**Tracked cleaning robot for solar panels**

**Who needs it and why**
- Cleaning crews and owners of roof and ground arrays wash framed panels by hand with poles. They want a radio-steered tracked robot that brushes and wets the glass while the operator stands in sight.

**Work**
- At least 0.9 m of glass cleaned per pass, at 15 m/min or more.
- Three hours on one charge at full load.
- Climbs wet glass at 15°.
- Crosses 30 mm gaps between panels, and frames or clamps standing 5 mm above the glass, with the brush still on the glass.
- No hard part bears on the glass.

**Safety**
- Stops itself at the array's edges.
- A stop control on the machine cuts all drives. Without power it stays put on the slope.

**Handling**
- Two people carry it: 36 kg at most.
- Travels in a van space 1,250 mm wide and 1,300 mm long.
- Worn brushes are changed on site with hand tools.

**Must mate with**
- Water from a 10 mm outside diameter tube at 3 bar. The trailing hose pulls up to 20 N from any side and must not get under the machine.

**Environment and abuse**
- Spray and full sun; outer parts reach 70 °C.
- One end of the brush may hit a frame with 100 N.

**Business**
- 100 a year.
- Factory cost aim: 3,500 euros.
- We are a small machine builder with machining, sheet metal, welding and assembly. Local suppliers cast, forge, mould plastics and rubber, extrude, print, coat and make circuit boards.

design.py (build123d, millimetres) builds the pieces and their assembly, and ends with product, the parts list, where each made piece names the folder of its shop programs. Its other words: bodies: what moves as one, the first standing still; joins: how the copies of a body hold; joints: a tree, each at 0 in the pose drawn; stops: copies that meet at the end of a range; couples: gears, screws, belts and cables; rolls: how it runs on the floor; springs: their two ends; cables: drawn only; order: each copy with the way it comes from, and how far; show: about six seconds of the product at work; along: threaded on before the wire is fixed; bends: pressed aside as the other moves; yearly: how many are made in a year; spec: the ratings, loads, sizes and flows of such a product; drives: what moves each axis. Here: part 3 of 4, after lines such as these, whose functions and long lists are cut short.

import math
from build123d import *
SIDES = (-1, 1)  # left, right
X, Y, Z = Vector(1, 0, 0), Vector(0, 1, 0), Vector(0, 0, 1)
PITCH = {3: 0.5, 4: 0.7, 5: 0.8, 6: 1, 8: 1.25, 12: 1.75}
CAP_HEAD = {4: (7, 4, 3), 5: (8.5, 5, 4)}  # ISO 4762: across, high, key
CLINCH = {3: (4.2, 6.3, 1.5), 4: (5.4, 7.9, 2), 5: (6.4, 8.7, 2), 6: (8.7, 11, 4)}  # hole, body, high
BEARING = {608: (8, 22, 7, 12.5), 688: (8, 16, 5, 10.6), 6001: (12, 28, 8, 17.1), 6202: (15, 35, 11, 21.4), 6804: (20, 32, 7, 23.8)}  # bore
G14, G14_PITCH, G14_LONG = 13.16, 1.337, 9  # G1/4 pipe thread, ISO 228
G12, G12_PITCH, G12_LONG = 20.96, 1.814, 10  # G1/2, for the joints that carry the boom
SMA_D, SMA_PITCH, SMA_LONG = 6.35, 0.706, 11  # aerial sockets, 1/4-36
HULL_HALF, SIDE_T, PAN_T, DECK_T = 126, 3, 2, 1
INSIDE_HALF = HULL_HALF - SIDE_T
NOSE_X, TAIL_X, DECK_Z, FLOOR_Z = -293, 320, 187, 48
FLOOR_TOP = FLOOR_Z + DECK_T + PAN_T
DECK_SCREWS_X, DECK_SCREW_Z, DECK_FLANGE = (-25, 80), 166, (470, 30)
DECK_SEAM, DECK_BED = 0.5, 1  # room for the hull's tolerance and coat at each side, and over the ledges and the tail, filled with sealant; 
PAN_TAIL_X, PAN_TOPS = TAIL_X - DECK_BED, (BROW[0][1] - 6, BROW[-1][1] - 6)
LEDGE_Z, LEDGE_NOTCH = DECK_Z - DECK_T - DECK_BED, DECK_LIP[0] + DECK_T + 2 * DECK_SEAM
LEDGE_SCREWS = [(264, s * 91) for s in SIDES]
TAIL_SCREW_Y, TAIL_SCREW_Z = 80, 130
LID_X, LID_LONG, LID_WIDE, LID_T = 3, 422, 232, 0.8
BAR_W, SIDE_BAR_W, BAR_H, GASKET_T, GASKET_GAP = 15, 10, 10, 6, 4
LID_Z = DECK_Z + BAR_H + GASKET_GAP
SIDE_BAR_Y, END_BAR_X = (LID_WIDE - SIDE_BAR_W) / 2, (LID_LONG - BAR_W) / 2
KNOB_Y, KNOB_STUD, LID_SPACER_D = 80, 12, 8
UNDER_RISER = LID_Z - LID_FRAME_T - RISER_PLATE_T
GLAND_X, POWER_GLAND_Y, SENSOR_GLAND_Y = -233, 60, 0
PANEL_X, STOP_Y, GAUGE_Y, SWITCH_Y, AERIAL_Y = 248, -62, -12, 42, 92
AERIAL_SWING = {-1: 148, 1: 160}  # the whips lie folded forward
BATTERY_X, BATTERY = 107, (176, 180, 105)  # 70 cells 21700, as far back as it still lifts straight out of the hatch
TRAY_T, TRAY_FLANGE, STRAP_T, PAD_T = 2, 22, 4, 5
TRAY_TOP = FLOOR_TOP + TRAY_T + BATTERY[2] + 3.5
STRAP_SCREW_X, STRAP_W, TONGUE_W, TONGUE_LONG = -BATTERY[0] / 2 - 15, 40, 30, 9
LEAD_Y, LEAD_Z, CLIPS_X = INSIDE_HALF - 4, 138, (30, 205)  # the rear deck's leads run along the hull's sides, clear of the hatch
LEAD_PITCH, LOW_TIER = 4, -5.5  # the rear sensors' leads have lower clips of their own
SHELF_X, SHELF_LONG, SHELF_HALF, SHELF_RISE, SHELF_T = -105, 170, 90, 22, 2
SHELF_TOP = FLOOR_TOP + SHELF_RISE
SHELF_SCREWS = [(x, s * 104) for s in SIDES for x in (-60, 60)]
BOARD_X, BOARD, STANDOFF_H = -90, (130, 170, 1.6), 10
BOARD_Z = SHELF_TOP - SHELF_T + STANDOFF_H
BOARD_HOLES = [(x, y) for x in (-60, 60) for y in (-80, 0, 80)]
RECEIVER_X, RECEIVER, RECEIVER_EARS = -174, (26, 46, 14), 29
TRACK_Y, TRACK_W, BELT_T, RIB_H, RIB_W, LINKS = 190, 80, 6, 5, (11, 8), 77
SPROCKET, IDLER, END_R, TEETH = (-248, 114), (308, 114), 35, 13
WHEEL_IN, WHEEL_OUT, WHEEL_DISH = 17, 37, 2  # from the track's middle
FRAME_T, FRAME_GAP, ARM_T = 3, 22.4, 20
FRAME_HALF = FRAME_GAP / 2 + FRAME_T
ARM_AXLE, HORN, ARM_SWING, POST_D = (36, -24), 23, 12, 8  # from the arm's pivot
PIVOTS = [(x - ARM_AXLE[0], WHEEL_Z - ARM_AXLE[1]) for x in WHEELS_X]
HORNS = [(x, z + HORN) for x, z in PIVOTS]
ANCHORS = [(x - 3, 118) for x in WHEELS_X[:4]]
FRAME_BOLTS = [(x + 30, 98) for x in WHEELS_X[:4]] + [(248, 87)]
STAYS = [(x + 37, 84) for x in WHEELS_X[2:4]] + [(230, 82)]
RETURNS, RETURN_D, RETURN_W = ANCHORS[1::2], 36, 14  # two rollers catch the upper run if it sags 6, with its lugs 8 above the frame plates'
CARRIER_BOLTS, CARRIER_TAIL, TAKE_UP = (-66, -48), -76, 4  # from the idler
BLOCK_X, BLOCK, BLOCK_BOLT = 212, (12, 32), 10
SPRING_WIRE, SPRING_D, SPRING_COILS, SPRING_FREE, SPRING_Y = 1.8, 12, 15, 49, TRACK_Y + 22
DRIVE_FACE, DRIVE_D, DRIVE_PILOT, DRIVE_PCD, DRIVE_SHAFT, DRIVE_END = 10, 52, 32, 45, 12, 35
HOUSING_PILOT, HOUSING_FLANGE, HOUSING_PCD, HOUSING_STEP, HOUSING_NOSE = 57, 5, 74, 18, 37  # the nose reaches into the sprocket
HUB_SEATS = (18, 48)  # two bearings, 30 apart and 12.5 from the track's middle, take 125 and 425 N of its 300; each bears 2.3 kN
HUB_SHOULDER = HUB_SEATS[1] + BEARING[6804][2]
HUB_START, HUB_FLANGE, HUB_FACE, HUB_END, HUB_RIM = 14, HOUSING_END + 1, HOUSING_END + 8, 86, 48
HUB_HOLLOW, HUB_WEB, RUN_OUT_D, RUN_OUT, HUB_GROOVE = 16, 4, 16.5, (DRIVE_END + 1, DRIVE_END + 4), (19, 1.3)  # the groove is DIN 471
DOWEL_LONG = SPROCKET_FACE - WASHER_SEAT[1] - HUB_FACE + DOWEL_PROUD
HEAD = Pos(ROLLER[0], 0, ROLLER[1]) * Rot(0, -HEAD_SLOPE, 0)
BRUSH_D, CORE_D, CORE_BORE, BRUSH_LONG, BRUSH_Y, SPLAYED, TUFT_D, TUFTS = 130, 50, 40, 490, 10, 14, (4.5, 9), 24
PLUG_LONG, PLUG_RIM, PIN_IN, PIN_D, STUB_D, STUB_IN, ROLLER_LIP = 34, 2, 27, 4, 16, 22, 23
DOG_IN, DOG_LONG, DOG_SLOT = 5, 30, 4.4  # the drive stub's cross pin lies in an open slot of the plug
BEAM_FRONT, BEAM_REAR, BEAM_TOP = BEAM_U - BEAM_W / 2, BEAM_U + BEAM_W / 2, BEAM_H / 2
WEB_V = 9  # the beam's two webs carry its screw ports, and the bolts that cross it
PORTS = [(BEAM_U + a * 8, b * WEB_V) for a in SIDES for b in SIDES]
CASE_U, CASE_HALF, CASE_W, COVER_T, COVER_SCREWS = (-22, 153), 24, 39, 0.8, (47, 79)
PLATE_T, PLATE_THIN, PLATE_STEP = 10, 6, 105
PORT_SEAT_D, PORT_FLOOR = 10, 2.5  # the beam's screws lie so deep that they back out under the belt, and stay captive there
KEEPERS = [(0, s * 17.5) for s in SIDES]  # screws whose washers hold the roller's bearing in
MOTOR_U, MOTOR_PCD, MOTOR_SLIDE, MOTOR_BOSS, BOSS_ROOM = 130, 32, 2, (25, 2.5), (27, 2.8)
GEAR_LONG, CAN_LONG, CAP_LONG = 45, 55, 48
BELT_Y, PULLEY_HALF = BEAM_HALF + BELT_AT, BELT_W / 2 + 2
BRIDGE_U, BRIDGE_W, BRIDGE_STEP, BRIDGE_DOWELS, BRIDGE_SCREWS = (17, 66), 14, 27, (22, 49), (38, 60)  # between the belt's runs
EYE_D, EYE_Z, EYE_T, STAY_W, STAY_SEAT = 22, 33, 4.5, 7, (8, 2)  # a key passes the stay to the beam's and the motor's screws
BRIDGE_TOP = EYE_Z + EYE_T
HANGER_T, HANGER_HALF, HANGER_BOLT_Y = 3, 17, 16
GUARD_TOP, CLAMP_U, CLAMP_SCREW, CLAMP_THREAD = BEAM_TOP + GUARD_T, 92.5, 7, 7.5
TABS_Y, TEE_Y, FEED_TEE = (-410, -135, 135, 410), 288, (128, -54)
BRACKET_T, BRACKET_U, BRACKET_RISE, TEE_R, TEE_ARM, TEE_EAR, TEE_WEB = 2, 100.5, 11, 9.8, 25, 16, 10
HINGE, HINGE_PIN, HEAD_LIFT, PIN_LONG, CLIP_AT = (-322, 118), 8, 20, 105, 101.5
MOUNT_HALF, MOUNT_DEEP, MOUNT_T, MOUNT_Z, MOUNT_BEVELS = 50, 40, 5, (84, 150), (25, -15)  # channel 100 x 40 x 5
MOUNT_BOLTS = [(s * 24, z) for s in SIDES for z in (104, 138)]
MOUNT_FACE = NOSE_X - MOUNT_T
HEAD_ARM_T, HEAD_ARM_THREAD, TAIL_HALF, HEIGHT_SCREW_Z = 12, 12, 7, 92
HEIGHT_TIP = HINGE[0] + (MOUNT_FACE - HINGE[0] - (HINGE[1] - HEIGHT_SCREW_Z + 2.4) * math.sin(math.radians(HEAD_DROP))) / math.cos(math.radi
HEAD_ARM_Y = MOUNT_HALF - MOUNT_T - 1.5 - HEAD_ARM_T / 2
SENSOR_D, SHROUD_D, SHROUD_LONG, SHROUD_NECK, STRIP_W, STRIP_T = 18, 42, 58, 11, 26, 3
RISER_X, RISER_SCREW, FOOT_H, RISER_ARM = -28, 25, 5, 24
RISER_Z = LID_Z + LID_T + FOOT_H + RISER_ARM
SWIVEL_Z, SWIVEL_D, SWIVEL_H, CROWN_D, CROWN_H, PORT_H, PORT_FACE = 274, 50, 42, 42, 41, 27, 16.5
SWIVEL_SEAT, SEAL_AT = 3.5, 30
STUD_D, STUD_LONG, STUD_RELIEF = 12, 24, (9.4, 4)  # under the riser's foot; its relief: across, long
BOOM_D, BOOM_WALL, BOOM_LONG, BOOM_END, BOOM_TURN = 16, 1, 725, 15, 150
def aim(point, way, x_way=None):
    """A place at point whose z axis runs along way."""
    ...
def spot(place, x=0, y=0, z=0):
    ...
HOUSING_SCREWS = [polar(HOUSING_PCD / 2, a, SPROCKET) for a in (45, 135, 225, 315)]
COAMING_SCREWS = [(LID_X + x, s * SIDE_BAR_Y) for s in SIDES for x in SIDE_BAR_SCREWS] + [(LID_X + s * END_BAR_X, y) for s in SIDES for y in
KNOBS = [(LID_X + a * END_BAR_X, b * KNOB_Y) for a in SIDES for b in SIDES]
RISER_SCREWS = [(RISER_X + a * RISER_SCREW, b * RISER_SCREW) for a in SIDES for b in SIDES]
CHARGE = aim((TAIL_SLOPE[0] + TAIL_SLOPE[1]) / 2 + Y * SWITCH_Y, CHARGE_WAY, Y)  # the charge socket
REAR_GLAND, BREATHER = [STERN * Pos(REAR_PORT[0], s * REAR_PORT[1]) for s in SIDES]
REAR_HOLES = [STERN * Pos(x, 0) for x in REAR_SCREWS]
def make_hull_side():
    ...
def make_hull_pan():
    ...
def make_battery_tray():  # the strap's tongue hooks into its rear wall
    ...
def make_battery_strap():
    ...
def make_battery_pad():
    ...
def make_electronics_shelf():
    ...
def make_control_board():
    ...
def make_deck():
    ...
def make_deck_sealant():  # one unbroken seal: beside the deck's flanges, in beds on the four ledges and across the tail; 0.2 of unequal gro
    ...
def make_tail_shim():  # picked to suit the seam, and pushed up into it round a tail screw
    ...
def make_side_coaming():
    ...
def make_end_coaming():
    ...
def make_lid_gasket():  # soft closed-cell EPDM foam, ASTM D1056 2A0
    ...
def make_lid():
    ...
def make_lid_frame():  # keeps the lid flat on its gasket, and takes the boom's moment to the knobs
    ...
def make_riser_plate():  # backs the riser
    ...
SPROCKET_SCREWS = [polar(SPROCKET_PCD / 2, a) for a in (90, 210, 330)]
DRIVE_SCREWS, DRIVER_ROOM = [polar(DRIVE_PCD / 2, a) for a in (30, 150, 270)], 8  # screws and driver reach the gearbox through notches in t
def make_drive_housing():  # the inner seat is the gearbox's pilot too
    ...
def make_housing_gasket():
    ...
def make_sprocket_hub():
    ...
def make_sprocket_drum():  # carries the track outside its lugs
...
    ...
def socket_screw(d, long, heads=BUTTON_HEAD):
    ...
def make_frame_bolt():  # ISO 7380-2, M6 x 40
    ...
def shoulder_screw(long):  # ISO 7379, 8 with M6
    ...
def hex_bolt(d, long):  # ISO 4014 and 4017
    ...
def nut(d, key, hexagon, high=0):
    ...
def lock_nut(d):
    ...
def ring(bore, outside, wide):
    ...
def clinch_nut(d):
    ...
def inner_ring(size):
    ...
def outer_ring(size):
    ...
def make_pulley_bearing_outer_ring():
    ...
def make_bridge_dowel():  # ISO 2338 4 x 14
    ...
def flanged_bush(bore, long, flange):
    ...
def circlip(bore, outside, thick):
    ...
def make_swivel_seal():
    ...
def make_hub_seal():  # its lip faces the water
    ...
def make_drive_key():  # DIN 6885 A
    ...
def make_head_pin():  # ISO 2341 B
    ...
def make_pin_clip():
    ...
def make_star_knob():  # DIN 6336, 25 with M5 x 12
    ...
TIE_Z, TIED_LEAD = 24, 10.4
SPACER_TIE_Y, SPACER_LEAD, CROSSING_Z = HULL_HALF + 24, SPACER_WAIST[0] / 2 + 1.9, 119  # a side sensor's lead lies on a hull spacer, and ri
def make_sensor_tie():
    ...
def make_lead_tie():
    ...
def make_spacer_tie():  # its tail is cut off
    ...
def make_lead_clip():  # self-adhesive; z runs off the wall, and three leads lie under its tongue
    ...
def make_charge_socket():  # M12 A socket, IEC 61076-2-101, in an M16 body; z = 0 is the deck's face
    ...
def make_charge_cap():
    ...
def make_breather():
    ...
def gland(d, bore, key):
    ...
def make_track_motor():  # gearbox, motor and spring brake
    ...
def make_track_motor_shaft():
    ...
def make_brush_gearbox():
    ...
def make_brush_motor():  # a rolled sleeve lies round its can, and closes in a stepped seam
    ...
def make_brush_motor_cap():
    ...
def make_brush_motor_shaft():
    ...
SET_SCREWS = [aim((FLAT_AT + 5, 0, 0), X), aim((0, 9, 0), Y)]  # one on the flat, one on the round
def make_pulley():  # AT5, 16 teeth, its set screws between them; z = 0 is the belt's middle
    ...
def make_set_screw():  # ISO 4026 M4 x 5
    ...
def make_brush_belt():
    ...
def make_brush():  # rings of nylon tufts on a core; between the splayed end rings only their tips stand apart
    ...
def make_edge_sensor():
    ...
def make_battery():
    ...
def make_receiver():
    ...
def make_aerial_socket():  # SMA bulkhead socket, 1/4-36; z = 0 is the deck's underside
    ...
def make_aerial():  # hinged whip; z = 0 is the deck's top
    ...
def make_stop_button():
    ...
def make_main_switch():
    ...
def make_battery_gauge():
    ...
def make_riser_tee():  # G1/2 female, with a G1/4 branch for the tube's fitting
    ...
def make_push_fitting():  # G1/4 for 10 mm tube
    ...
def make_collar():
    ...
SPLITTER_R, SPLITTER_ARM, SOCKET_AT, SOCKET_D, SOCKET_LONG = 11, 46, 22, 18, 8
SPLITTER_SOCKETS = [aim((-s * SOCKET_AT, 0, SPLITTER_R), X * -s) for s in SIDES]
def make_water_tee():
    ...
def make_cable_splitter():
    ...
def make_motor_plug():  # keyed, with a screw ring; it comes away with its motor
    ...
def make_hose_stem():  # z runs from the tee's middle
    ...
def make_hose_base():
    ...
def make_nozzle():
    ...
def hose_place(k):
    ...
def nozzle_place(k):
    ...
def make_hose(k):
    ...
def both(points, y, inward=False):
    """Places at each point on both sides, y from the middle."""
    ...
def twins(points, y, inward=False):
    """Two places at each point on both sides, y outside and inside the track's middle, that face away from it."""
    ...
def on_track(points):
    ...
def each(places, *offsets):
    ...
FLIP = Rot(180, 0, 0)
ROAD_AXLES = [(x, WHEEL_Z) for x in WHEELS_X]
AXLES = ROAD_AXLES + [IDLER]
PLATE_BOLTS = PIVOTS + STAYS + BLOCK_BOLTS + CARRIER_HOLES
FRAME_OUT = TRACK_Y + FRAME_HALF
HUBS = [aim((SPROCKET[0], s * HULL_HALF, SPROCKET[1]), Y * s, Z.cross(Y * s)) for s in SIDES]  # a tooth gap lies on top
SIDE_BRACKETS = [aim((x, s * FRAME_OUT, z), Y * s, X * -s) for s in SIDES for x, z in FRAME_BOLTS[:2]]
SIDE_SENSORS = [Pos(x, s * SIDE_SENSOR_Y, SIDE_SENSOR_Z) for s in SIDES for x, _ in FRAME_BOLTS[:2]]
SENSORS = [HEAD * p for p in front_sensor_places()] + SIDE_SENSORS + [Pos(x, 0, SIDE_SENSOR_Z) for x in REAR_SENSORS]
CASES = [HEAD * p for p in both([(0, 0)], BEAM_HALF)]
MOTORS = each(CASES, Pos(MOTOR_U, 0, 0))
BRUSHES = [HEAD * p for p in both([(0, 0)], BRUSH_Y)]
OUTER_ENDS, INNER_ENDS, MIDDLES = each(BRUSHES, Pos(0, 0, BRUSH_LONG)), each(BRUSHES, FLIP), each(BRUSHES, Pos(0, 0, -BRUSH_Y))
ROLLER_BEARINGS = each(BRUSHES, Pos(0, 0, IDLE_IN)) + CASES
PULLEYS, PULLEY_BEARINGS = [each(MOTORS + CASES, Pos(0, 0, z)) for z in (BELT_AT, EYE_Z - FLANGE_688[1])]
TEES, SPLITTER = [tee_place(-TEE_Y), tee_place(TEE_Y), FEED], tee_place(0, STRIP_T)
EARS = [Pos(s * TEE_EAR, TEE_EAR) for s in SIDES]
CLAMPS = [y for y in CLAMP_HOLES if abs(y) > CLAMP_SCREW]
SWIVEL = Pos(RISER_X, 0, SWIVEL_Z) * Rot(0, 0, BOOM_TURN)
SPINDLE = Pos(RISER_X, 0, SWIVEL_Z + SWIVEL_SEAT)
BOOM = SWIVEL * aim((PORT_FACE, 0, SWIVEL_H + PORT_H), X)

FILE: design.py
FITTINGS = [aim((RISER_X - RISER_ARM, 0, RISER_Z), -X), BOOM * Pos(0, 0, BOOM_LONG + 2 * BOOM_END)]
PLUG, SENSOR_PLUGS = aim((-345, 25, 251), X), [aim((-284, y, 238), X) for y in (6, -6)]
UNDER_DECK, INSIDE_PAN = DECK_Z - DECK_T, Pos(0, 0, -PAN_T) * FLIP
OVER_LID = [Pos(x, s * 88, z) * Rot(0, 130, 0) for s, (x, z) in zip(SIDES, ((-192, 226), (-166, 218)))]  # where the side sensors' leads cross the lid's corners


def spring_place(horn, anchor, side):
    way = Vector(anchor[0] - horn[0], 0, anchor[1] - horn[1]).normalized()
    return aim(Vector(horn[0], side * SPRING_Y, horn[1]) - way * (POST_D / 2 + SPRING_WIRE), way, Y)


def put(piece, places):
    return [place * piece for place in places]


if __name__ == "__main__":
    assembly = Compound(children=[
        Location() * make_hull_pan(),  # Hull pan-1
        *put(make_hull_side(), [Pos(0, s * (HULL_HALF - SIDE_T / 2)) for s in SIDES]),  # Hull side
        Pos(BATTERY_X, 0, FLOOR_TOP) * make_battery_tray(),  # Battery tray-1
        *put(clinch_nut(5), both(HOUSING_SCREWS, INSIDE_HALF, True)),  # Housing nut
        *put(clinch_nut(6), [aim((NOSE_X + DECK_T + PAN_T, y, z), X) for y, z in MOUNT_BOLTS]),  # Mount nut
        *put(clinch_nut(4), [aim((PAN_TAIL_X - DECK_T - PAN_T, s * TAIL_SCREW_Y, TAIL_SCREW_Z), -X) for s in SIDES]),  # Tail nut
        *put(clinch_nut(4), [aim((x, y, LEDGE_Z - PAN_T), -Z) for x, y in LEDGE_SCREWS]),  # Ledge nut
        *put(clinch_nut(4), each(REAR_HOLES, INSIDE_PAN)),  # Rear strap nut
        REAR_GLAND * gland(16, 8, 19),  # Rear gland-1
        REAR_GLAND * INSIDE_PAN * nut(16, 22, 5),  # Rear gland nut-1

        BREATHER * make_breather(),  # Breather-1
        BREATHER * INSIDE_PAN * nut(12, 17, 5),  # Breather nut-1
        aim((BATTERY_X + STRAP_SCREW_X, 0, TRAY_TOP - TRAY_T), -Z) * clinch_nut(5),  # Tray nut-1
        Pos(BATTERY_X, 0, FLOOR_TOP + TRAY_T) * make_battery(),  # Battery-1
        Pos(BATTERY_X, 0, TRAY_TOP) * make_battery_strap(),  # Battery strap-1
        Pos(BATTERY_X, 0, TRAY_TOP) * make_battery_pad(),  # Battery pad-1
        Pos(BATTERY_X + STRAP_SCREW_X, 0, TRAY_TOP + STRAP_T) * make_star_knob(),  # Strap knob-1
        *put(make_lead_clip(), [aim((x, s * INSIDE_HALF, LEAD_Z + LEAD_PITCH * tier), Y * -s, X * s) for s, tier in ((-1, 0), (1, 0), (1, LOW_TIER)) for x in CLIPS_X]),  # Lead clip
        Pos(SHELF_X, 0, FLOOR_TOP) * make_electronics_shelf(),  # Electronics shelf-1
        *put(clinch_nut(4), [Pos(SHELF_X + x, y, FLOOR_TOP + SHELF_T) for x, y in SHELF_SCREWS]),  # Shelf nut
        *put(socket_screw(4, 8), [aim((SHELF_X + x, y, FLOOR_TOP - PAN_T), -Z) for x, y in SHELF_SCREWS]),  # Shelf screw
        *put(ring(3, CLINCH[3][0], STANDOFF_H), [Pos(BOARD_X + x, y, SHELF_TOP - SHELF_T) for x, y in BOARD_HOLES]),  # Board standoff
        Pos(BOARD_X, 0, BOARD_Z) * make_control_board(),  # Control board-1
        *put(socket_screw(3, 8), [Pos(BOARD_X + x, y, BOARD_Z + BOARD[2]) for x, y in BOARD_HOLES]),  # Board screw
        Pos(RECEIVER_X, 0, SHELF_TOP) * make_receiver(),  # Receiver-1
        *put(clinch_nut(3), [aim((RECEIVER_X, s * RECEIVER_EARS, SHELF_TOP - SHELF_T), -Z) for s in SIDES]),  # Receiver nut
        *put(socket_screw(3, 8), [Pos(RECEIVER_X, s * RECEIVER_EARS, SHELF_TOP + 2) for s in SIDES]),  # Receiver screw

        Location() * make_deck(),  # Deck-1
        Location() * make_deck_sealant(),  # Deck sealant-1
        *put(ring(4.3, 9, DECK_BED), [Pos(x, y, LEDGE_Z) for x, y in LEDGE_SCREWS]),  # Ledge spacer
        *put(socket_screw(4, 8), [Pos(x, y, DECK_Z) for x, y in LEDGE_SCREWS]),  # Ledge screw
        *put(make_tail_shim(), [Pos(PAN_TAIL_X - DECK_T, s * TAIL_SCREW_Y, TAIL_SCREW_Z) for s in SIDES]),  # Tail shim
        *put(clinch_nut(4), both([(x, DECK_SCREW_Z) for x in DECK_SCREWS_X], INSIDE_HALF - DECK_SEAM - DECK_T, True)),  # Deck nut
        *put(socket_screw(4, 8), both([(x, DECK_SCREW_Z) for x in DECK_SCREWS_X], HULL_HALF) + [aim((TAIL_X, s * TAIL_SCREW_Y, TAIL_SCREW_Z), X) for s in SIDES]),  # Deck screw
        *put(make_side_coaming(), [Pos(LID_X, s * SIDE_BAR_Y, DECK_Z) for s in SIDES]),  # Side coaming
        *put(make_end_coaming(), [Pos(LID_X + s * END_BAR_X, 0, DECK_Z) * Rot(0, 0, 90) for s in SIDES]),  # End coaming
        *put(socket_screw(4, 10), [aim((x, y, UNDER_DECK), -Z) for x, y in COAMING_SCREWS]),  # Coaming screw
        Pos(GLAND_X, POWER_GLAND_Y, DECK_Z) * gland(16, 7.5, 19),  # Power gland-1
        aim((GLAND_X, POWER_GLAND_Y, UNDER_DECK), -Z) * nut(16, 22, 5),  # Power gland nut-1
        Pos(GLAND_X, SENSOR_GLAND_Y, DECK_Z) * gland(20, 13, 24),  # Sensor gland-1
        aim((GLAND_X, SENSOR_GLAND_Y, UNDER_DECK), -Z) * nut(20, 26, 6),  # Sensor gland nut-1
        Pos(PANEL_X, STOP_Y, DECK_Z) * make_stop_button(),  # Stop button-1
        Pos(PANEL_X, SWITCH_Y, DECK_Z) * make_main_switch(),  # Main switch-1
        *put(nut(16, 19, 3), [aim((PANEL_X, y, UNDER_DECK), -Z) for y in (STOP_Y, SWITCH_Y)]),  # Switch nut
        Pos(PANEL_X, GAUGE_Y, DECK_Z) * make_battery_gauge(),  # Battery gauge-1
        *put(socket_screw(3, 6), [aim((PANEL_X, GAUGE_Y + s * 18, UNDER_DECK), -Z) for s in SIDES]),  # Gauge screw
        *put(make_aerial(), [Pos(PANEL_X, s * AERIAL_Y, DECK_Z) * Rot(0, 0, AERIAL_SWING[s]) for s in SIDES]),  # Aerial
        *put(make_aerial_socket(), [Pos(PANEL_X, s * AERIAL_Y, UNDER_DECK) for s in SIDES]),  # Aerial socket
        *put(nut(SMA_D, 8, 2), [Pos(PANEL_X, s * AERIAL_Y, DECK_Z) for s in SIDES]),  # Aerial nut
        CHARGE * make_charge_socket(),  # Charge socket-1
        CHARGE * Pos(0, 0, -DECK_T) * FLIP * nut(16, 19, 3),  # Charge socket nut-1
        CHARGE * make_charge_cap(),  # Charge cap-1

        *put(make_drive_housing(), HUBS),  # Drive housing
        *put(make_housing_gasket(), HUBS),  # Housing gasket
        *put(socket_screw(5, 12, CAP_HEAD), both(HOUSING_SCREWS, HULL_HALF + HOUSING_FLANGE)),  # Housing screw
        *put(make_track_motor(), each(HUBS, Pos(0, 0, DRIVE_FACE))),  # Track motor
        *put(make_track_motor_shaft(), HUBS),  # Track motor shaft
        *put(ring(4, 7, 1), each(HUBS, *[Pos(*p, HOUSING_STEP) for p in DRIVE_SCREWS])),  # Motor screw seal
        *put(socket_screw(4, 16, CAP_HEAD), each(HUBS, *[Pos(*p, HOUSING_STEP + 1) for p in DRIVE_SCREWS])),  # Track motor screw
        *put(outer_ring(6804), each(HUBS, *[Pos(0, 0, z) for z in HUB_SEATS])),  # Hub bearing outer ring
        *put(inner_ring(6804), each(HUBS, *[Pos(0, 0, z) for z in HUB_SEATS])),  # Hub bearing inner ring
        *put(make_hub_seal(), each(HUBS, Pos(0, 0, HUB_SHOULDER))),  # Hub seal
        *put(make_drive_key(), HUBS),  # Drive key
        *put(make_sprocket_hub(), HUBS),  # Sprocket hub
        *put(circlip(HUB_GROOVE[0], 23.6, 1.2), each(HUBS, Pos(0, 0, HUB_SEATS[0] - 1.2))),  # Hub circlip
        *put(make_sprocket(), HUBS),  # Sprocket
        *put(make_sprocket_drum(), HUBS),  # Sprocket drum
        *put(make_sprocket_sleeve(), each(HUBS, *[Pos(*p, HUB_FACE) for p in SPROCKET_SCREWS])),  # Sprocket sleeve
        *put(ring(5.3, 10, 1), each(HUBS, *[Pos(*p, HUB_FACE + DOWEL_LONG) for p in SPROCKET_SCREWS])),  # Sprocket washer
        *put(socket_screw(5, 35, CAP_HEAD), each(HUBS, *[Pos(*p, HUB_FACE + DOWEL_LONG + 1) for p in SPROCKET_SCREWS])),  # Sprocket screw
        *put(make_track(), on_track([(0, 0)])),  # Track
        *put(make_track_carcass(), on_track([(0, 0)])),  # Track carcass

        *put(make_frame_plate(), [Pos(0, s * (TRACK_Y + k * (FRAME_HALF - FRAME_T / 2))) for s in SIDES for k in (1, -1)]),  # Frame plate
        *put(make_frame_sleeve(), both(PIVOTS + STAYS, TRACK_Y - FRAME_GAP / 2)),  # Frame sleeve
        *put(make_frame_spacer(), both(FRAME_BOLTS, TRACK_Y)),  # Frame spacer
        *put(socket_screw(6, 40), both(PLATE_BOLTS, FRAME_OUT)),  # Plate bolt
        *put(lock_nut(6), both(PLATE_BOLTS, TRACK_Y - FRAME_HALF, True)),  # Plate nut
        *put(make_hull_spacer(), both(FRAME_BOLTS, HULL_HALF)),  # Hull spacer
        *put(socket_screw(6, 12), both(FRAME_BOLTS, INSIDE_HALF, True)),  # Spacer screw
        *put(make_frame_bolt(), both(FRAME_BOLTS[2:], FRAME_OUT)),  # Frame bolt
        *put(hex_bolt(6, 40), both(FRAME_BOLTS[:2], FRAME_OUT + STRIP_T)),  # Bracket bolt
        *put(make_swing_arm(), on_track(PIVOTS)),  # Swing arm
        *put(flanged_bush(10, 7, 18), twins(PIVOTS, ARM_T / 2)),  # Arm bush
        *put(shoulder_screw(20), both(HORNS, TRACK_Y + ARM_T / 2)),  # Arm post
        *put(shoulder_screw(16), both(ANCHORS, FRAME_OUT)),  # Anchor post
        *put(lock_nut(6), both(ANCHORS[::2], FRAME_OUT - FRAME_T, True)),  # Anchor nut
        *put(make_return_axle(), both(RETURNS, TRACK_Y - FRAME_GAP / 2)),  # Return axle
        *put(make_return_roller(), both(RETURNS, TRACK_Y)),  # Return roller
        *put(socket_screw(6, 12), both(RETURNS, TRACK_Y - FRAME_HALF, True)),  # Return screw
        *put(make_suspension_spring(), [spring_place(h, a, s) for s in SIDES for h, a in zip(HORNS, ANCHORS)]),  # Suspension spring
        *put(make_idler_carrier(), on_track([IDLER])),  # Idler carrier
        *put(make_tension_block(), on_track([(BLOCK_X, IDLER[1])])),  # Tension block
        *put(hex_bolt(6, 35), [aim((IDLER[0] + CARRIER_TAIL - 35, s * TRACK_Y, IDLER[1]), -X) for s in SIDES]),  # Tension screw
        *put(nut(6, 10, 3), [aim((BLOCK_X - BLOCK[0] / 2, s * TRACK_Y, IDLER[1]), -X) for s in SIDES]),  # Tension locknut
        *put(outer_ring(608), twins(AXLES, AXLE_GAP / 2)),  # Wheel bearing outer ring
        *put(inner_ring(608), twins(AXLES, AXLE_GAP / 2)),  # Wheel bearing inner ring
        *put(make_bearing_spacer(), both(AXLES, TRACK_Y - AXLE_GAP / 2)),  # Bearing spacer
        *put(make_road_wheel(), twins(ROAD_AXLES, 0)),  # Road wheel
        *put(make_idler_wheel(), twins([IDLER], 0)),  # Idler wheel
        *put(make_wheel_sleeve(), twins(AXLES, 0)),  # Wheel sleeve
        *put(ring(8.4, 24, 2), twins(AXLES, WHEEL_OUT - WHEEL_DISH)),  # Axle washer
        *put(hex_bolt(8, 85), both(AXLES, TRACK_Y - WHEEL_OUT, True)),  # Axle bolt
        *put(lock_nut(8), both(AXLES, TRACK_Y + WHEEL_OUT)),  # Axle nut
        *put(make_side_sensor_bracket(), SIDE_BRACKETS),  # Side sensor bracket
        Location() * make_rear_sensor_strap(),  # Rear sensor strap-1
        *put(socket_screw(4, 8), each(REAR_HOLES, Pos(0, 0, STRIP_T))),  # Rear strap screw
        *put(make_edge_sensor(), SENSORS),  # Edge sensor
        *put(make_sensor_shroud(), SENSORS),  # Sensor shroud
        *put(nut(SENSOR_D, 24, 5), each(SENSORS, Pos(0, 0, STRIP_T))),  # Sensor nut
        *put(make_sensor_tie(), each(SIDE_SENSORS, Pos(0, 0, TIE_Z) * Rot(0, 0, 180) * Rot(90, 0, 0))),  # Sensor tie
        OVER_LID[1] * make_lead_tie(),  # Lead tie-1
        *put(make_spacer_tie(), [Pos(x, s * SPACER_TIE_Y, z) * Rot(0, -90, 0) for s in SIDES for x, z in FRAME_BOLTS[:2]]),  # Spacer tie

        Pos(NOSE_X, 0, 0) * Rot(0, 0, 90) * make_head_bracket(),  # Head bracket-1
        *put(socket_screw(6, 16), [aim((MOUNT_FACE, y, z), -X) for y, z in MOUNT_BOLTS]),  # Mount bolt
        aim((HINGE[0], -MOUNT_HALF, HINGE[1]), -Y, -Z) * make_head_pin(),  # Head pin-1
        aim((HINGE[0], CLIP_AT - MOUNT_HALF, HINGE[1]), Y, -Z) * make_pin_clip(),  # Pin clip-1
        *put(make_head_arm(), [Pos(HINGE[0], s * HEAD_ARM_Y, HINGE[1]) for s in SIDES]),  # Head arm
        *put(flanged_bush(HINGE_PIN, 10, 15), both([HINGE], HEAD_ARM_Y + HEAD_ARM_T / 2)),  # Head bush
        *put(hex_bolt(6, 40), [aim((HEIGHT_TIP - 40, s * HEAD_ARM_Y, HEIGHT_SCREW_Z), -X) for s in SIDES]),  # Height screw
        *put(nut(6, 10, 3), [aim((HINGE[0] - TAIL_HALF, s * HEAD_ARM_Y, HEIGHT_SCREW_Z), -X) for s in SIDES]),  # Height locknut
        HEAD * make_beam(),  # Beam-1
        *put(socket_screw(6, 35), [HEAD * aim((BEAM_FRONT, y, v), -X) for y, v, _ in BEAM_BOLTS[:4]]),  # Beam bolt
        HEAD * make_centre_hanger(),  # Centre hanger-1
        *put(socket_screw(5, 35, CAP_HEAD), [HEAD * aim((BEAM_FRONT - HANGER_T, HANGER_BOLT_Y, s * WEB_V), -X) for s in SIDES]),  # Hanger screw
        *put(lock_nut(5), [HEAD * aim((BEAM_REAR, HANGER_BOLT_Y, s * WEB_V), X) for s in SIDES]),  # Hanger nut
        *put(make_idle_stub(), MIDDLES),  # Idle stub
        MIDDLES[0] * Pos(0, 0, IDLE_END) * socket_screw(5, 60, CAP_HEAD),  # Stub screw-1
        MIDDLES[1] * Pos(0, 0, IDLE_END) * lock_nut(5),  # Stub nut-1
        *put(make_thrust_spring(), each(MIDDLES, Pos(0, 0, THRUST_AT))),  # Thrust spring
        *put(outer_ring(6001), ROLLER_BEARINGS),  # Roller bearing outer ring
        *put(inner_ring(6001), ROLLER_BEARINGS),  # Roller bearing inner ring
        *put(make_brush(), BRUSHES),  # Brush
        *put(make_roller_plug(), OUTER_ENDS),  # Roller plug
        *put(make_idler_plug(), INNER_ENDS),  # Idler plug
        *put(make_drive_stub(), OUTER_ENDS),  # Drive stub
        *put(ring(2.4, PIN_D, CORE_D), each(OUTER_ENDS, aim((-CORE_D / 2, 0, -PIN_IN), X))),  # Roller pin
        *put(ring(2.4, PIN_D, DOG_LONG), each(OUTER_ENDS, aim((-DOG_LONG / 2, 0, -DOG_IN), X))),  # Dog pin
        *put(make_case_plate(), CASES),  # Case plate
        *put(ring(4.3, 9, 0.8), each(CASES, *[Pos(*p, 0) * FLIP for p in KEEPERS])),  # Keeper washer
        *put(socket_screw(4, 8), each(CASES, *[Pos(*p, -0.8) * FLIP for p in KEEPERS])),  # Keeper screw
        *put(socket_screw(5, 10), each(CASES, *[Pos(u, v, PORT_FLOOR) for u, v in PORTS])),  # Beam screw
        *put(make_brush_gearbox(), MOTORS),  # Brush gearbox
        *put(make_brush_motor(), each(MOTORS, Pos(0, 0, -GEAR_LONG))),  # Brush motor
        *put(make_brush_motor_cap(), each(MOTORS, Pos(0, 0, -GEAR_LONG - CAN_LONG))),  # Brush motor cap
        *put(make_brush_motor_shaft(), MOTORS),  # Brush motor shaft
        *put(socket_screw(4, 12), each(CASES, *[Pos(u, v, PLATE_THIN) for u, v in MOTOR_SCREWS])),  # Brush motor screw
        *put(make_pulley(), PULLEYS),  # Pulley
        *put(make_set_screw(), each(PULLEYS, *SET_SCREWS)),  # Pulley set screw
        *put(make_brush_belt(), [HEAD * Pos(0, s * BELT_Y) for s in SIDES]),  # Brush belt
        *put(make_bridge_dowel(), each(CASES, *[Pos(u, 0, PLATE_T - 8) for u in BRIDGE_DOWELS])),  # Bridge dowel
        *put(make_case_bridge(), CASES),  # Case bridge
        *put(make_motor_stay(), CASES),  # Motor stay
        *put(make_pulley_bearing_outer_ring(), PULLEY_BEARINGS),  # Pulley bearing outer ring
        *put(inner_ring(688), PULLEY_BEARINGS),  # Pulley bearing inner ring
        *put(socket_screw(4, 35), each(CASES, *[Pos(u, 0, BRIDGE_TOP - STAY_SEAT[1]) for u in BRIDGE_SCREWS])),  # Bridge screw
        *put(make_case_cover(), CASES),  # Case cover
        *put(socket_screw(4, 6), each(CASES, *[aim((u, s * CASE_HALF, COVER_SCREW_Z), Y * s) for s in SIDES for u in COVER_SCREWS])),  # Cover screw
        HEAD * make_guard(),  # Guard-1
        *put(make_guard_tab(), [HEAD * Pos(0, y) for y in TABS_Y]),  # Guard tab
        HEAD * make_sensor_strap(),  # Sensor strap-1
        HEAD * Pos(0, 0, GUARD_TOP + STRIP_T) * make_fitting_bracket(),  # Fitting bracket-1
        *put(make_hose_bracket(), [HEAD * Pos(0, s * TEE_Y, GUARD_TOP) for s in SIDES]),  # Hose bracket
        HEAD * Pos(0, FEED_TEE[1], GUARD_TOP) * make_tee_plate(),  # Tee plate-1
        *put(socket_screw(4, 10), [HEAD * Pos(CLAMP_U, y, GUARD_TOP + BRACKET_T) for y in CLAMPS]),  # Guard screw
        *put(socket_screw(4, 12), [HEAD * Pos(CLAMP_U, s * CLAMP_SCREW, GUARD_TOP + STRIP_T + BRACKET_T) for s in SIDES]),  # Strap screw
        *put(make_water_tee(), TEES),  # Water tee
        *put(make_collar(), each(TEES, *[aim(Z * TEE_R + way * TEE_ARM, way) for way in (X, -X, Y)])),  # Tee collar
        SPLITTER * make_cable_splitter(),  # Cable splitter-1
        *put(make_motor_plug(), each([SPLITTER], *SPLITTER_SOCKETS)),  # Motor plug
        *put(socket_screw(4, 20), each(each(TEES + [SPLITTER], *EARS), Pos(0, 0, TEE_WEB))),  # Tee screw
        *put(lock_nut(4), each(each(TEES + [SPLITTER], *EARS), Pos(0, 0, -BRACKET_T) * FLIP)),  # Tee nut
        *put(make_hose_stem(), map(hose_place, range(4))),  # Hose stem
        *put(make_hose_base(), map(hose_place, range(4))),  # Hose base
        Location() * make_hose(0),  # Left outer hose-1
        Location() * make_hose(1),  # Left inner hose-1
        Location() * make_hose(2),  # Right inner hose-1
        Location() * make_hose(3),  # Right outer hose-1
        *put(make_nozzle(), map(nozzle_place, range(4))),  # Nozzle

        Pos(0, 0, LID_Z) * make_lid(),  # Lid-1
        Pos(0, 0, LID_Z - GASKET_T) * make_lid_gasket(),  # Lid gasket-1
        *put(ring(5.3, LID_SPACER_D, GASKET_GAP), [Pos(x, y, LID_Z - GASKET_GAP) for x, y in KNOBS]),  # Lid spacer
        Pos(0, 0, LID_Z) * make_lid_frame(),  # Lid frame-1
        Pos(0, 0, UNDER_RISER) * make_riser_plate(),  # Riser plate-1
        *put(socket_screw(4, 16), [Pos(x, y, LID_Z + LID_T) for x, y in RISER_SCREWS]),  # Riser plate screw
        *put(lock_nut(4), [aim((x, y, UNDER_RISER), -Z) for x, y in RISER_SCREWS]),  # Riser plate nut
        *put(make_star_knob(), [Pos(x, y, LID_Z + LID_T) for x, y in KNOBS]),  # Lid knob
        Pos(RISER_X, 0, LID_Z + LID_T) * make_riser_foot(),  # Riser foot-1
        aim((RISER_X, 0, UNDER_RISER), -Z) * lock_nut(STUD_D),  # Riser nut-1
        Pos(RISER_X, 0, RISER_Z) * make_riser_tee(),  # Riser tee-1
        *put(make_push_fitting(), FITTINGS),  # Push fitting
        *put(make_collar(), each(FITTINGS, Pos(0, 0, 21))),  # Fitting collar
        SPINDLE * make_swivel_spindle(),  # Swivel spindle-1
        *put(outer_ring(6202), each([SPINDLE], Pos(), Pos(0, 0, BEARING[6202][2]))),  # Swivel bearing outer ring
        *put(inner_ring(6202), each([SPINDLE], Pos(), Pos(0, 0, BEARING[6202][2]))),  # Swivel bearing inner ring
        SPINDLE * Pos(0, 0, 2 * BEARING[6202][2]) * circlip(14.3, 19, 1),  # Spindle circlip-1
        SPINDLE * Pos(0, 0, -1.5) * circlip(30, 37, 1.5),  # Body circlip-1
        SPINDLE * Pos(0, 0, SEAL_AT) * make_swivel_seal(),  # Swivel seal-1
        SWIVEL * make_swivel_body(),  # Swivel body-1
        SWIVEL * Pos(0, 0, SWIVEL_H) * make_swivel_head(),  # Swivel head-1
        BOOM * make_boom_root(),  # Boom root-1
        BOOM * Pos(0, 0, BOOM_END) * make_boom_tube(),  # Boom tube-1
        BOOM * Pos(0, 0, BOOM_END + BOOM_LONG) * make_boom_tip(),  # Boom tip-1
    ])


# ---------------------------------------------------------------- the product

def c(piece, *numbers):
    """The names of copies: c("Nut", 1, 2) or c("Nut", range(8)), which counts from 0."""
    numbers = [n + 1 for n in numbers[0]] if numbers and isinstance(numbers[0], range) else numbers or [1]
    return [f"{piece}-{n}" for n in numbers]


def share(piece, count, k):
    """The k-th lot of count copies."""
    return c(piece, range(k * count, (k + 1) * count))


def made(material, finish, *threads):
    return {"material": material, "finish": finish, **({"threads": list(threads)} if threads else {})}

def bought(name, material, finish, grams, *threads, **more):
    return {"bought": name, "material": material, "finish": finish, "grams": grams, **({"threads": list(threads)} if threads else {}), **more}


def thread(male, d, start, end, pitch=None):
    start, end = [(0, 0, p) if isinstance(p, (int, float)) else p for p in (start, end)]
    return {"male": male, "d": d, "pitch": pitch or PITCH.get(d, G14_PITCH), "from": list(start), "to": list(end)}


def tapped(places, d, deep):
    return [thread(False, d, (*p, 0), (*p, -deep)) for p in places]


SHEET, BAR, PROFILE, STAINLESS, TURNING = "aluminium 5052-H32", "aluminium 6061-T6", "aluminium 6063-T6", "stainless steel 304", "stainless steel 303"
BLACK, MIRROR, STEEL, PLASTIC, BLUE = "black paint", "chrome", "stainless steel", "black plastic", "#1c55b5 plastic"
MADE = {
    **dict.fromkeys(["Hull pan", "Hull side", "Battery tray", "Frame plate"], made(SHEET, BLACK)),
    **dict.fromkeys(["Battery strap", "Electronics shelf", "Lid frame", "Riser plate", "Side sensor bracket", "Rear sensor strap", "Fitting bracket", "Hose bracket", "Tee plate"],
                    made(SHEET, "aluminium")),
    **dict.fromkeys(["Deck", "Lid", "Case cover", "Guard tab", "Sensor strap", "Boom tube"], made(STAINLESS, MIRROR)),
    **dict.fromkeys(["Centre hanger", "Sprocket sleeve"], made(STAINLESS, STEEL)),
    **dict.fromkeys(["Side coaming", "End coaming"], made(PROFILE, BLACK)),
    **dict.fromkeys(["Lid gasket", "Battery pad"], made("foam", "black rubber")),
    **dict.fromkeys(["Drive housing", "Hull spacer", "Frame spacer", "Wheel sleeve", "Swing arm", "Idler carrier", "Tension block"], made(BAR, "black anodised aluminium")),
    **dict.fromkeys(["Case plate", "Case bridge", "Motor stay", "Head bracket", "Head arm", "Bearing spacer"], made(BAR, "aluminium")),
    **dict.fromkeys(["Sprocket hub", "Frame sleeve", "Return axle", "Drive stub", "Idle stub"], made(TURNING, STEEL)),
    **dict.fromkeys(["Sprocket", "Sprocket drum", "Idler wheel", "Return roller"], made("acetal (POM)", PLASTIC)),  # all black acetal is the carbon-filled grade that bears sunlight
    "Sensor shroud": made("acetal (POM)", PLASTIC, thread(False, SENSOR_D, 0, -SHROUD_NECK, 1)),
    **dict.fromkeys(["Roller plug", "Idler plug"], made("acetal (POM)", "white plastic")),
    "Road wheel": made("PA6-GF30", PLASTIC),
    **dict.fromkeys(["Track", "Housing gasket"], made("rubber EPDM", "black rubber")),
    **dict.fromkeys(["Suspension spring", "Thrust spring"], made("stainless spring steel 301", STEEL)),
    "Beam": made(PROFILE, "aluminium"),
    "Guard": made("PC", "clear"),
    "Control board": made("FR4", "green plastic"),
    "Riser foot": made(TURNING, STEEL),
    "Swivel spindle": made(TURNING, STEEL),
    "Swivel body": made("brass C360", "brass", thread(True, G12, SWIVEL_H + RELIEF, SWIVEL_H + G12_LONG + 1, G12_PITCH)),
    "Swivel head": made("brass C360", "brass", thread(False, G12, 0, G12_LONG + 2, G12_PITCH), thread(False, G12, (PORT_FACE, 0, PORT_H), (PORT_FACE - G12_LONG - 2, 0, PORT_H), G12_PITCH)),
    "Boom root": made(STAINLESS, MIRROR, thread(True, G12, -RELIEF, -G12_LONG - 1, G12_PITCH)),
    "Boom tip": made(STAINLESS, MIRROR),
}
# All screws are stainless A2-70. Those without a locknut are set in threadlocker; those through the guard, which it would craze, have a nylon patch
STANDARD = {
    "ISO7380 M3x6": ["Gauge screw"], "ISO7380 M3x8": ["Board screw", "Receiver screw"], "ISO7380 M4x6": ["Cover screw"],
    "ISO7380 M4x8": ["Shelf screw", "Deck screw", "Ledge screw", "Rear strap screw", "Keeper screw"], "ISO7380 M4x10": ["Coaming screw", "Guard screw"],
    "ISO7380 M4x12": ["Brush motor screw", "Strap screw"], "ISO7380 M4x16": ["Riser plate screw"], "ISO7380 M4x20": ["Tee screw"], "ISO7380 M4x35": ["Bridge screw"],
    "ISO7380 M5x10": ["Beam screw"], "ISO7380 M6x12": ["Spacer screw", "Return screw"], "ISO7380 M6x16": ["Mount bolt"], "ISO7380 M6x35": ["Beam bolt"], "ISO7380 M6x40": ["Plate bolt"],
    "ISO4762 M4x16": ["Track motor screw"], "ISO4762 M5x12": ["Housing screw"], "ISO4762 M5x35": ["Hanger screw", "Sprocket screw"], "ISO4762 M5x60": ["Stub screw"],
    "ISO4017 M6x35": ["Tension screw"], "ISO4017 M6x40": ["Height screw", "Bracket bolt"], "ISO4026 M4x5": ["Pulley set screw"], "ISO2338 4x14": ["Bridge dowel"],
    "ISO10511 M4": ["Tee nut", "Riser plate nut"], "ISO7040 M5": ["Hanger nut", "Stub nut"], "ISO7040 M6": ["Plate nut", "Anchor nut"], "ISO7040 M8": ["Axle nut"],
    "ISO7040 M12": ["Riser nut"], "ISO4035 M6": ["Tension locknut", "Height locknut"], "ISO7089 M4": ["Keeper washer"], "ISO7089 M5": ["Sprocket washer"], "STANDOFF M3x10": ["Board standoff"],
    "CLINCH M3": ["Receiver nut"], "CLINCH M4": ["Tail nut", "Ledge nut", "Rear strap nut", "Shelf nut"], "CLINCH M5": ["Housing nut", "Tray nut"], "CLINCH M6": ["Mount nut"],
}
TRACK_MOTOR = "planetary gear motor 52 mm, 24 V 60 W, 71:1, 85 rpm, 5 N m, with 24 V spring brake"
BRUSH_MOTOR = "planetary gear motor 45 mm, 24 V 80 W, 19:1, 350 rpm, 1.7 N m, long shaft, IP65"
JOINTED_HOSE = "ball-jointed hose 1/4 inch, with fan nozzle and 10 mm stem"
TEE_NAME, FITTING_NAME = "push-in tee, 10 mm tube, 10 bar", "push-in fitting G1/4, 10 mm tube, straight, 10 bar"
CHARGE_NAME = "circular connector M12 A, 4 pins, panel, front mount, 250 V, 4 A"
HOSE_NAMES = ["Left outer hose", "Left inner hose", "Right inner hose", "Right outer hose"]
RINGS = (("outer", 0.625), ("inner", 0.375))  # shares of a bearing's mass
BOUGHT = {
    **{f"{place} bearing {part} ring": bought("sealed ball bearing {}-2RS, {} x {} x {}, stainless".format(size, *BEARING[size]), "stainless steel 420", STEEL, grams * share)
       for place, size, grams in (("Wheel", 608, 12), ("Hub", 6804, 18), ("Roller", 6001, 22), ("Swivel", 6202, 45)) for part, share in RINGS},
    **{f"Pulley bearing {part} ring": bought("sealed flanged ball bearing F688-2RS, 8 x 16 x 5, stainless", "stainless steel 420", STEEL, 4 * share) for part, share in RINGS},
    "Track motor": bought(TRACK_MOTOR, "steel", "zinc steel", 1050, *tapped(DRIVE_SCREWS, 4, 10)),
    "Track motor shaft": bought(TRACK_MOTOR, "steel C45", "steel", 30),
    "Brush gearbox": bought(BRUSH_MOTOR, "steel", "#55595e paint", 300, *tapped([(u - MOTOR_U, v) for u, v in MOTOR_SCREWS], 4, 8)),
    "Brush motor": bought(BRUSH_MOTOR, "steel", "zinc steel", 370),
    "Brush motor cap": bought(BRUSH_MOTOR, "rubber", "black rubber", 30),
    "Brush motor shaft": bought(BRUSH_MOTOR, "steel C45", "steel", 17),
    "Brush": bought("tufted roller brush 130 x 490, 0.3 nylon on a PP core of 40 bore, end tufts splayed", "PA6", "#ecd236 plastic", 720),
    "Brush belt": bought("timing belt AT5, 16 wide, endless, 340 long, 68 teeth", "rubber", "black rubber", 18, flexible=True),
    "Pulley": bought("timing pulley AT5 for two M4 set screws, 16 teeth, 16 mm belt, bore 8", "aluminium 6061", "aluminium", 22, *[thread(False, 4, way * 4, way * 10.5) for way in (X, Y)]),
    "Roller pin": bought("slotted spring pin ISO 8752 4 x 50, stainless", STAINLESS, STEEL, 3),
    "Dog pin": bought("slotted spring pin ISO 8752 4 x 30, stainless", STAINLESS, STEEL, 1.8),
    "Track carcass": bought("endless woven polyester cord belt 74 x 0.8, 1390 long, dipped for rubber, 20 N/mm at 1 %", "fabric", "black rubber", 85, flexible=True),
    "Frame bolt": bought("flanged button head screw ISO 7380-2 M6 x 40, stainless A2", STAINLESS, STEEL, 10, thread(True, 6, 0, -40)),
    "Motor screw seal": bought("bonded seal M4, 4.5 x 7 x 1, stainless and nitrile", STAINLESS, STEEL, 0.2),
    "Hub seal": bought("rotary shaft seal 24 x 32 x 7, type A, nbr", "rubber NBR", "black rubber", 7),
    "Drive key": bought("parallel key DIN 6885 A 4 x 4 x 16", "steel C45", "steel", 2),
    "Hub circlip": bought("shaft circlip DIN 471 20 x 1.2, stainless", "stainless spring steel 301", STEEL, 1.3, flexible=True),
    "Axle washer": bought("large washer ISO 7093 M8, stainless A2", STAINLESS, STEEL, 6),
    "Axle bolt": bought("hexagon bolt ISO 4014 M8 x 85, stainless A2", STAINLESS, STEEL, 39, thread(True, 8, -63, -85)),
    "Arm bush": bought("flanged plain bush 10 x 12 x 7, flange 18, plastic", "PA6", "dark grey plastic", 0.6),
    "Head bush": bought("flanged plain bush 8 x 10 x 10, flange 15, plastic", "PA6", "dark grey plastic", 0.6),
    "Arm post": bought("shoulder screw 8 x 20, M6, ISO 7379, stainless A2", STAINLESS, STEEL, 15, thread(True, 6, 0, -11)),
    "Anchor post": bought("shoulder screw 8 x 16, M6, ISO 7379, stainless A2", STAINLESS, STEEL, 13.5, thread(True, 6, 0, -11)),
    "Head pin": bought("clevis pin ISO2341 B 8 x 105, 2 mm cross hole, stainless A2", STAINLESS, STEEL, 45),
    "Pin clip": bought("R-clip 1.6 mm, for 6 to 8 mm pin, DIN11024, stainless A2", "stainless spring steel 301", STEEL, 1.3, flexible=True),
    "Spindle circlip": bought("shaft circlip DIN 471 15 x 1, stainless", "stainless spring steel 301", STEEL, 0.7, flexible=True),
    "Body circlip": bought("bore circlip DIN 472 35 x 1.5, stainless", "stainless spring steel 301", STEEL, 3.5, flexible=True),
    "Swivel seal": {"bought": "ORING 9.5x1.5", "material": "rubber EPDM", "finish": "black rubber"},
    **dict.fromkeys(["Strap knob", "Lid knob"], bought("star knob 25, M5x12 stainless stud, DIN 6336", "PA6-GF30", PLASTIC, 8, thread(True, 5, 0, -KNOB_STUD))),
    "Lid spacer": bought("round spacer M5 x 4, bore 5.3, outside 8, aluminium", "aluminium 6061", "aluminium", 0.3),
    "Deck nut": bought("hardened self-clinching nut M4 for stainless sheet of 1 mm, up to 90 HRB", "hardened stainless steel", STEEL, 0.6, thread(False, 4, CLINCH[4][2], -0.9)),
    "Ledge spacer": bought("round spacer M4 x 1, bore 4.3, outside 9, aluminium", "aluminium 6061", "aluminium", 0.1),
    "Power gland": bought("cable gland M16 x 1.5, cable 5 to 8 mm, black nylon, IP68", "PA6", PLASTIC, 7, thread(True, 16, 0, -8, 1.5)),
    "Rear gland": bought("cable gland M16 x 1.5, insert for 2 leads of 3.5 mm, nylon, IP68", "PA6", PLASTIC, 7, thread(True, 16, 0, -8, 1.5)),
    **dict.fromkeys(["Power gland nut", "Rear gland nut"], bought("gland locknut M16 x 1.5, nylon", "PA6", PLASTIC, 1.5, thread(False, 16, 0, 5, 1.5))),
    "Breather": bought("membrane vent M12 x 1.5 with O-ring, nylon, IP68", "PA6", PLASTIC, 2.5, thread(True, 12, 0, -10, 1.5)),
    "Breather nut": bought("gland locknut M12 x 1.5, nylon", "PA6", PLASTIC, 0.8, thread(False, 12, 0, 5, 1.5)),
    "Sensor gland": bought("cable gland M20 x 1.5, insert for 6 leads of 3.5 mm, nylon, IP68", "PA6", PLASTIC, 11, thread(True, 20, 0, -8, 1.5)),
    "Sensor gland nut": bought("gland locknut M20 x 1.5, nylon", "PA6", PLASTIC, 2, thread(False, 20, 0, 6, 1.5)),
    "Stop button": bought("emergency stop button 16 mm, latching, 1 NC, 24 V 3 A, IP65", "PC", "#c0202a plastic", 16, thread(True, 16, 0, -14, 1)),
    "Main switch": bought("latching push switch 16 mm, 24 V 3 A, IP65", "PC", "#c8766e plastic", 12, thread(True, 16, 0, -14, 1)),
    "Switch nut": bought("panel nut M16 x 1", "brass", "nickel", 3, thread(False, 16, 0, 3, 1)),
    "Battery gauge": bought("battery gauge 24 V 0.2 W, with low-voltage lamp, IP65", "ABS", PLASTIC, 14, *[thread(False, 3, (0, s * 18, 0), (0, s * 18, 6)) for s in SIDES]),
    "Charge socket": bought(CHARGE_NAME, "brass", "nickel", 21, thread(True, 16, 0, -15, 1.5), thread(False, 12, -5, 4, 1)),
    "Charge socket nut": bought("panel nut M16 x 1.5", "brass", "nickel", 2.8, thread(False, 16, 0, 3, 1.5)),
    "Charge cap": bought("screw cap M12 x 1, IP67", "PA6", PLASTIC, 2, thread(True, 12, -3, 4, 1)),
    "Deck sealant": bought("polyurethane adhesive sealant, black, from a cartridge", "rubber", "black rubber", 26),
    "Tail shim": bought("slotted shim 20 x 25 x 1, slot 5, stainless A2", STAINLESS, STEEL, 3.5),
    "Lead clip": bought("self-adhesive nylon clip 16 x 20", "PA6", "white plastic", 1),
    **dict.fromkeys(["Sensor tie", "Lead tie"], bought("cable tie 2.5 x 100, nylon, 80 N", "PA6", "white plastic", 0.3, flexible=True)),
    "Spacer tie": bought("cable tie 2.5 x 100, black nylon, 80 N", "PA6", PLASTIC, 0.3, flexible=True),
    "Aerial": bought("hinged aerial 2.4 GHz, SMA", "TPE", PLASTIC, 10, thread(False, SMA_D, 4, SMA_LONG - DECK_T, SMA_PITCH)),
    "Aerial socket": bought("SMA bulkhead socket with coaxial lead", "brass", "brass", 3, thread(True, SMA_D, 0, SMA_LONG, SMA_PITCH)),
    "Aerial nut": bought("SMA nut 1/4-36", "brass", "black steel", 0.5, thread(False, SMA_D, 0, 2, SMA_PITCH)),
    "Receiver": bought("radio receiver 2.4 GHz, S.BUS, fail-safe, 5 V 0.4 W", "ABS", PLASTIC, 18),
    "Battery": bought("lithium-ion battery pack 7S10P, 24 V 50 Ah, with 40 A protection board and thermistor", "lithium cells", "#2c62b8 plastic", 5300),
    "Edge sensor": bought("ultrasonic proximity sensor M18 x 1, 24 V 0.4 W, NPN, IP67", "PBT", "#cdd8c4 plastic", 35, thread(True, SENSOR_D, -24, 20, 1)),
    "Sensor nut": bought("sensor nut M18 x 1, nylon", "PA6", PLASTIC, 1.5, thread(False, SENSOR_D, 0, 5, 1)),
    "Cable splitter": bought("T cable connector, 4 poles to two keyed 2-pole sockets, 24 V 16 A, IP68", "PA6", PLASTIC, 40,
                             *[thread(True, SOCKET_D, p.position, spot(p, z=SOCKET_LONG), 1) for p in SPLITTER_SOCKETS]),
    "Motor plug": bought("cable plug, 2 poles, keyed, with screw ring, 24 V 16 A, IP68", "PA6", PLASTIC, 12, thread(False, SOCKET_D, 0, SOCKET_LONG + 1, 1)),
    "Water tee": bought(TEE_NAME, "PBT", PLASTIC, 24),
    "Tee collar": bought(TEE_NAME, "acetal (POM)", "#2a7fe0 plastic", 0.6),
    "Push fitting": bought(FITTING_NAME, "brass", "brass", 28, thread(True, G14, 0, -7)),
    "Fitting collar": bought(FITTING_NAME, "acetal (POM)", "#2a7fe0 plastic", 0.6),
    "Riser tee": bought("reducing pipe tee, G1/2 female with G1/4 branch, stainless 304", STAINLESS, STEEL, 125,
                        *[thread(False, G12, way * RISER_ARM, way * (RISER_ARM - G12_LONG - 2), G12_PITCH) for way in (Z, -Z)],
                        thread(False, G14, -X * RISER_ARM, -X * (RISER_ARM - G14_LONG - 2))),
    "Hose stem": bought(JOINTED_HOSE, "brass", "brass", 38),
    "Hose base": bought(JOINTED_HOSE, "acetal (POM)", "#ff7420 plastic", 2),
    "Nozzle": bought(JOINTED_HOSE, "acetal (POM)", "#ff7420 plastic", 7),
    **dict.fromkeys(HOSE_NAMES, bought(JOINTED_HOSE, "acetal (POM)", BLUE, 28)),
}

NAMED = ("left", "right")
STATIONS = [(side, k) for side in range(2) for k in range(len(AXLES))]  # the sixth is the idler
SPRUNG = [(side, k) for side, k in STATIONS if k < len(ANCHORS)]


def arm(side, k):
    return f"{NAMED[side]} arm {k + 1}" if k < len(ANCHORS) else "hull"


def wheel(side, k):
    return f"{NAMED[side]} wheel {k + 1}" if k < len(ROAD_AXLES) else f"{NAMED[side]} idler"


def return_roller(n):
    return f"{NAMED[n // len(RETURNS)]} return roller {n % len(RETURNS) + 1}"


def at_axle(piece, count, side, k):
    return share(piece, count, side * len(AXLES) + k)


def at_arm(piece, count, side, k):
    return share(piece, count, side * len(PIVOTS) + k)


def wheels(side, k):
    return at_arm("Road wheel", 2, side, k) if k < len(ROAD_AXLES) else share("Idler wheel", 2, side)


def carrier(side, k):
    return at_arm("Swing arm", 1, side, k) if k < len(ROAD_AXLES) else share("Idler carrier", 1, side)


def every(**counts):
    return [name for piece, count in counts.items() for name in c(piece.replace("_", " "), range(count))]


def of_side(side, **counts):
    return [name for piece, count in counts.items() for name in share(piece.replace("_", " "), count, side)]


def ends(piece, side):
    return c(piece, side + 1, side + 3)


BODIES = {
    "hull": [],
    **{f"{NAMED[s]} sprocket": of_side(s, Track_motor_shaft=1, Hub_bearing_inner_ring=2, Drive_key=1, Sprocket_hub=1, Hub_circlip=1, Sprocket_drum=1, Sprocket=1,
                                       Sprocket_sleeve=3, Sprocket_washer=3, Sprocket_screw=3) for s in range(2)},
    **{return_roller(n): c("Return roller", n + 1) for n in range(2 * len(RETURNS))},
    **{arm(*p): carrier(*p) + at_arm("Arm bush", 2, *p) + at_arm("Arm post", 1, *p) + at_axle("Wheel bearing outer ring", 2, *p) for p in SPRUNG},
    **{wheel(*p): wheels(*p) + [n for piece, count in (("Wheel bearing inner ring", 2), ("Bearing spacer", 1), ("Wheel sleeve", 2), ("Axle washer", 2), ("Axle bolt", 1), ("Axle nut", 1))
                                for n in at_axle(piece, count, *p)] for p in STATIONS},
    "head": every(Head_arm=2, Head_bush=2, Height_screw=2, Height_locknut=2, Beam=1, Beam_bolt=4, Centre_hanger=1, Hanger_screw=2, Hanger_nut=2, Idle_stub=2, Stub_screw=1,
                  Stub_nut=1, Thrust_spring=2, Case_plate=2, Bridge_dowel=4, Case_bridge=2, Motor_stay=2, Pulley_bearing_outer_ring=4, Bridge_screw=4, Motor_plug=2,
                  Keeper_washer=4, Keeper_screw=4, Beam_screw=8, Brush_gearbox=2, Brush_motor=2, Brush_motor_cap=2, Brush_motor_screw=8, Brush_belt=2, Case_cover=2, Cover_screw=8,
                  Guard=1, Guard_tab=4, Sensor_strap=1, Edge_sensor=2, Sensor_shroud=2, Sensor_nut=2, Fitting_bracket=1, Hose_bracket=2, Tee_plate=1, Guard_screw=len(CLAMPS),
                  Strap_screw=2, Water_tee=3, Tee_collar=9, Cable_splitter=1, Tee_screw=8, Tee_nut=8, Hose_stem=4, Hose_base=4, Nozzle=4, **dict.fromkeys(HOSE_NAMES, 1))
    + c("Roller bearing inner ring", 1, 2) + c("Roller bearing outer ring", 3, 4),
    **{f"{NAMED[s]} brush pulley": of_side(s, Brush_motor_shaft=1, Pulley=1, Pulley_set_screw=2, Pulley_bearing_inner_ring=1) for s in range(2)},
    **{f"{NAMED[s]} roller": of_side(s, Brush=1, Roller_plug=1, Roller_pin=1, Idler_plug=1, Roller_bearing_outer_ring=1, Drive_stub=1, Dog_pin=1)
       + of_side(s + 2, Pulley=1, Pulley_set_screw=2, Roller_bearing_inner_ring=1, Pulley_bearing_inner_ring=1) for s in range(2)},
    "boom": every(Swivel_body=1, Swivel_head=1, Swivel_bearing_outer_ring=2, Body_circlip=1, Boom_root=1, Boom_tube=1, Boom_tip=1) + ["Push fitting-2", "Fitting collar-2"],
}


def join(how, firsts, seconds):
    """Joins each of firsts to its share of seconds."""
    return [[a, seconds[k * len(seconds) // len(firsts)], how] for k, a in enumerate(firsts)]


JOINS = [
    *join("weld", every(Hull_side=2, Battery_tray=1), c("Hull pan")),  # TIG
    *join("weld", every(Boom_root=1, Boom_tip=1), c("Boom tube")),  # TIG
    *join("press", every(Housing_nut=8), every(Hull_side=2)),
    *join("press", every(Mount_nut=4, Tail_nut=2, Ledge_nut=2, Rear_strap_nut=2), c("Hull pan")),
    *join("press", c("Tray nut"), c("Battery tray")),
    *join("press", every(Shelf_nut=4, Board_standoff=6, Receiver_nut=2), c("Electronics shelf")),
    *join("press", every(Deck_nut=4), c("Deck")),
    *join("press", every(Head_bush=2), every(Head_arm=2)),
    *join("glue", c("Battery pad"), c("Battery strap")),  # self-adhesive
    *join("glue", c("Lid gasket"), c("Lid")),  # self-adhesive
    # Polyurethane sealant, on scuffed and primed faces, beds these and seals each screw through hull and lid; all inside is reached by the hatch
    *join("glue", every(Deck_sealant=1, Hull_pan=1, Side_coaming=2, End_coaming=2, Battery_gauge=1, Aerial_socket=2), c("Deck")),
    *join("glue", every(Hull_side=2, Hull_pan=1), c("Deck sealant")),
    *join("glue", every(Ledge_spacer=2), c("Hull pan")),
    *join("glue", every(Hull_spacer=10), every(Hull_side=2)),
    *join("glue", every(Lid_frame=1, Lid_spacer=4, Riser_foot=1), c("Lid")),
    # Anaerobic sealant seals and locks the G1/2 threads, which are drawn up to their shoulders with 40 N m
    *join("glue", every(Riser_foot=1, Swivel_spindle=1), c("Riser tee")),
    *join("glue", every(Swivel_body=1, Boom_root=1), c("Swivel head")),
    *join("glue", every(Lead_clip=6), c("Hull side", 1, 2, 2)),  # self-adhesive
    *join("tie", every(Sensor_tie=4), c("Edge sensor", 3, 4, 5, 6)),
    *join("tie", every(Spacer_tie=4), c("Hull spacer", 1, 2, 6, 7)),
    *join("overmould", every(Track=2), every(Track_carcass=2)),
    *join("press", every(Hub_seal=2), every(Drive_housing=2)),
    *join("press", every(Hub_bearing_inner_ring=4), every(Sprocket_hub=2)),
    *join("press", every(Arm_bush=20), every(Swing_arm=10)),
    *join("press", every(Wheel_bearing_outer_ring=24), [carrier(*p)[0] for p in STATIONS]),
    *[pair for s, k in STATIONS for pair in join("overmould" if k < len(ROAD_AXLES) else "press", wheels(s, k), at_axle("Wheel sleeve", 2, s, k))],
    *join("press", every(Idler_plug=2), every(Brush=2)),
    *join("press", every(Roller_bearing_outer_ring=2), every(Idler_plug=2)),
    *join("press", c("Roller bearing inner ring", 3, 4), every(Drive_stub=2)),
    *join("press", every(Pulley_bearing_outer_ring=4), every(Motor_stay=2, Case_bridge=2)),
    *join("press", every(Bridge_dowel=4), every(Case_plate=2)),
    *join("press", every(Roller_pin=2), every(Roller_plug=2)),
    *join("press", every(Dog_pin=2), every(Drive_stub=2)),
    *join("press", every(Swivel_bearing_inner_ring=2), c("Swivel spindle")),
    *join("press", every(Hose_stem=4), every(Water_tee=2)),  # the tee's collet grips the stem, and lets it go when its collar is pushed
]


def hinge(name, on, moves, at, axis=Y, **more):
    return {"name": name, "type": "hinge", "on": on, "moves": moves, "at": at, "axis": axis, **more}


def in_track(point, side, y=TRACK_Y):
    return Vector(point[0], SIDES[side] * y, point[1])
